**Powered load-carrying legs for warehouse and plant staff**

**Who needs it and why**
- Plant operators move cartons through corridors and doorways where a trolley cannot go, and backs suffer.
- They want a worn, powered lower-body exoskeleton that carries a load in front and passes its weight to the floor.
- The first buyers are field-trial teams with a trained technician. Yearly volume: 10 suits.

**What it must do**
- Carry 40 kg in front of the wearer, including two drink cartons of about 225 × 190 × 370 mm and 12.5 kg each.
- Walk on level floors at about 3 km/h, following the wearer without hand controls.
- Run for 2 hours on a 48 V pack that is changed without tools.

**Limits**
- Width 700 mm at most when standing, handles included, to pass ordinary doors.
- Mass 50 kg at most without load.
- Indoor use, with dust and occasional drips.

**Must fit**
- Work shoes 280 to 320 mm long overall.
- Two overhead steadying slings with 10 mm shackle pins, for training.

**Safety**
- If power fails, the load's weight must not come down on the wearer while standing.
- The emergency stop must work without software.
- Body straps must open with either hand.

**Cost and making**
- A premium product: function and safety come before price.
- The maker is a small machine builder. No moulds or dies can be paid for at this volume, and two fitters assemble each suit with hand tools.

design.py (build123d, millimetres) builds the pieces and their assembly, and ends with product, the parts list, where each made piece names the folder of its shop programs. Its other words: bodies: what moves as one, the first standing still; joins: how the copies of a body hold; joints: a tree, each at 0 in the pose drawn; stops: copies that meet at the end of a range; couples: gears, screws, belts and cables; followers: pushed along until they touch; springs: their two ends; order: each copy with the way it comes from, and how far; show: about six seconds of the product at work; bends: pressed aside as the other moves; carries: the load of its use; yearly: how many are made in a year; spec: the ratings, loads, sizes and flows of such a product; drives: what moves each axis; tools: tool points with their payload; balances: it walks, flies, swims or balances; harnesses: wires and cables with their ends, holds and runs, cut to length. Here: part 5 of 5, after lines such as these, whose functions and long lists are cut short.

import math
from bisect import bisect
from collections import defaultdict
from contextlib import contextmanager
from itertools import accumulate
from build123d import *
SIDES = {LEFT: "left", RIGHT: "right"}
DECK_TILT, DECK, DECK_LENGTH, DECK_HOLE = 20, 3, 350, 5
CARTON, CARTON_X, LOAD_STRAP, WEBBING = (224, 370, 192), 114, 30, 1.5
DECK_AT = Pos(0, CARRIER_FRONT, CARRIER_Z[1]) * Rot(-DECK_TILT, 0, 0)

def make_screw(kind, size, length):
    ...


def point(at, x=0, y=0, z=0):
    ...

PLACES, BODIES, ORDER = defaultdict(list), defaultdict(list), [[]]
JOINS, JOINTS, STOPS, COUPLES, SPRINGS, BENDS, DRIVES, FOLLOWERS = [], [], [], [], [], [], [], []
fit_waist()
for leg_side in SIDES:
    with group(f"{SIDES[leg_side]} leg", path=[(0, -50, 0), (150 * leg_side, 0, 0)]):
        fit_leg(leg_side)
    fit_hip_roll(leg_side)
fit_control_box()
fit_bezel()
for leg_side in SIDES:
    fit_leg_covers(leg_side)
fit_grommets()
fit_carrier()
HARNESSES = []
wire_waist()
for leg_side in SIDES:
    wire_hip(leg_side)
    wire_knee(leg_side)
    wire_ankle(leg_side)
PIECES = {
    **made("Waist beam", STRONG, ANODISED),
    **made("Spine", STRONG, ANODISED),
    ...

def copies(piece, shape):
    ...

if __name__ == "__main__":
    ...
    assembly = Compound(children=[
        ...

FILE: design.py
        *copies("Countersunk screw M4x10", make_screw("Countersunk", 4, 10)),  # Countersunk screw M4x10
        *copies("Countersunk screw M5x16", make_screw("Countersunk", 5, 16)),  # Countersunk screw M5x16
        *copies("Countersunk screw M6x16", make_screw("Countersunk", 6, 16)),  # Countersunk screw M6x16
        *copies("Countersunk screw M6x20", make_screw("Countersunk", 6, 20)),  # Countersunk screw M6x20
        *copies("Countersunk screw M8x20", make_screw("Countersunk", 8, 20)),  # Countersunk screw M8x20
    ])


def stride(swinging, hip, knee, ankle):
    """One leg swings to these angles while the other stands."""
    moves = {f"{side} {joint}": 0 for side in SIDES.values() for joint in ("hip", "knee", "ankle", "hip roll", "hip yaw", "ankle roll")}
    if swinging:
        moves.update({f"{swinging} hip": hip, f"{swinging} knee": knee, f"{swinging} ankle": ankle, f"{swinging} hip roll": 3,
                      f"{swinging} hip yaw": -4, f"{swinging} ankle roll": 3})
    return {"move": moves, "seconds": 0.7}


SWING = [(2, 42, 18), (36, 58, 16), (26, 8, -12)]  # hip, knee, ankle: heel off, knee up, foot forward
WALK = [move for side in SIDES.values() for move in [*(stride(side, *angles) for angles in SWING), stride(None, 0, 0, 0)]]

product = {
    "name": "Power assist suit with front carrier",
    "yearly": 10,
    "pieces": PIECES,
    "bodies": dict(BODIES),
    "joins": JOINS,
    "joints": JOINTS,
    "stops": STOPS,
    "couples": COUPLES,
    "followers": FOLLOWERS,
    "springs": SPRINGS,
    "bends": BENDS,
    "drives": DRIVES,
    "tools": [{"on": "Deck-1", "at": point(DECK_AT, 0, DECK_LENGTH - CARTON[1] / 2, 0), "payload_kg": 40}],
    "carries": [{"on": ["Deck-1"], "newtons": 400}],
    "balances": True,  # it walks, and its wearer keeps the balance
    "harnesses": HARNESSES,
    "order": ORDER[0],
    "show": [{"light": True, "seconds": 0.4}, *WALK],
    "spec": {"grams": 39000, "volts": 48, "watts": 240, "run_hours": 2},
}
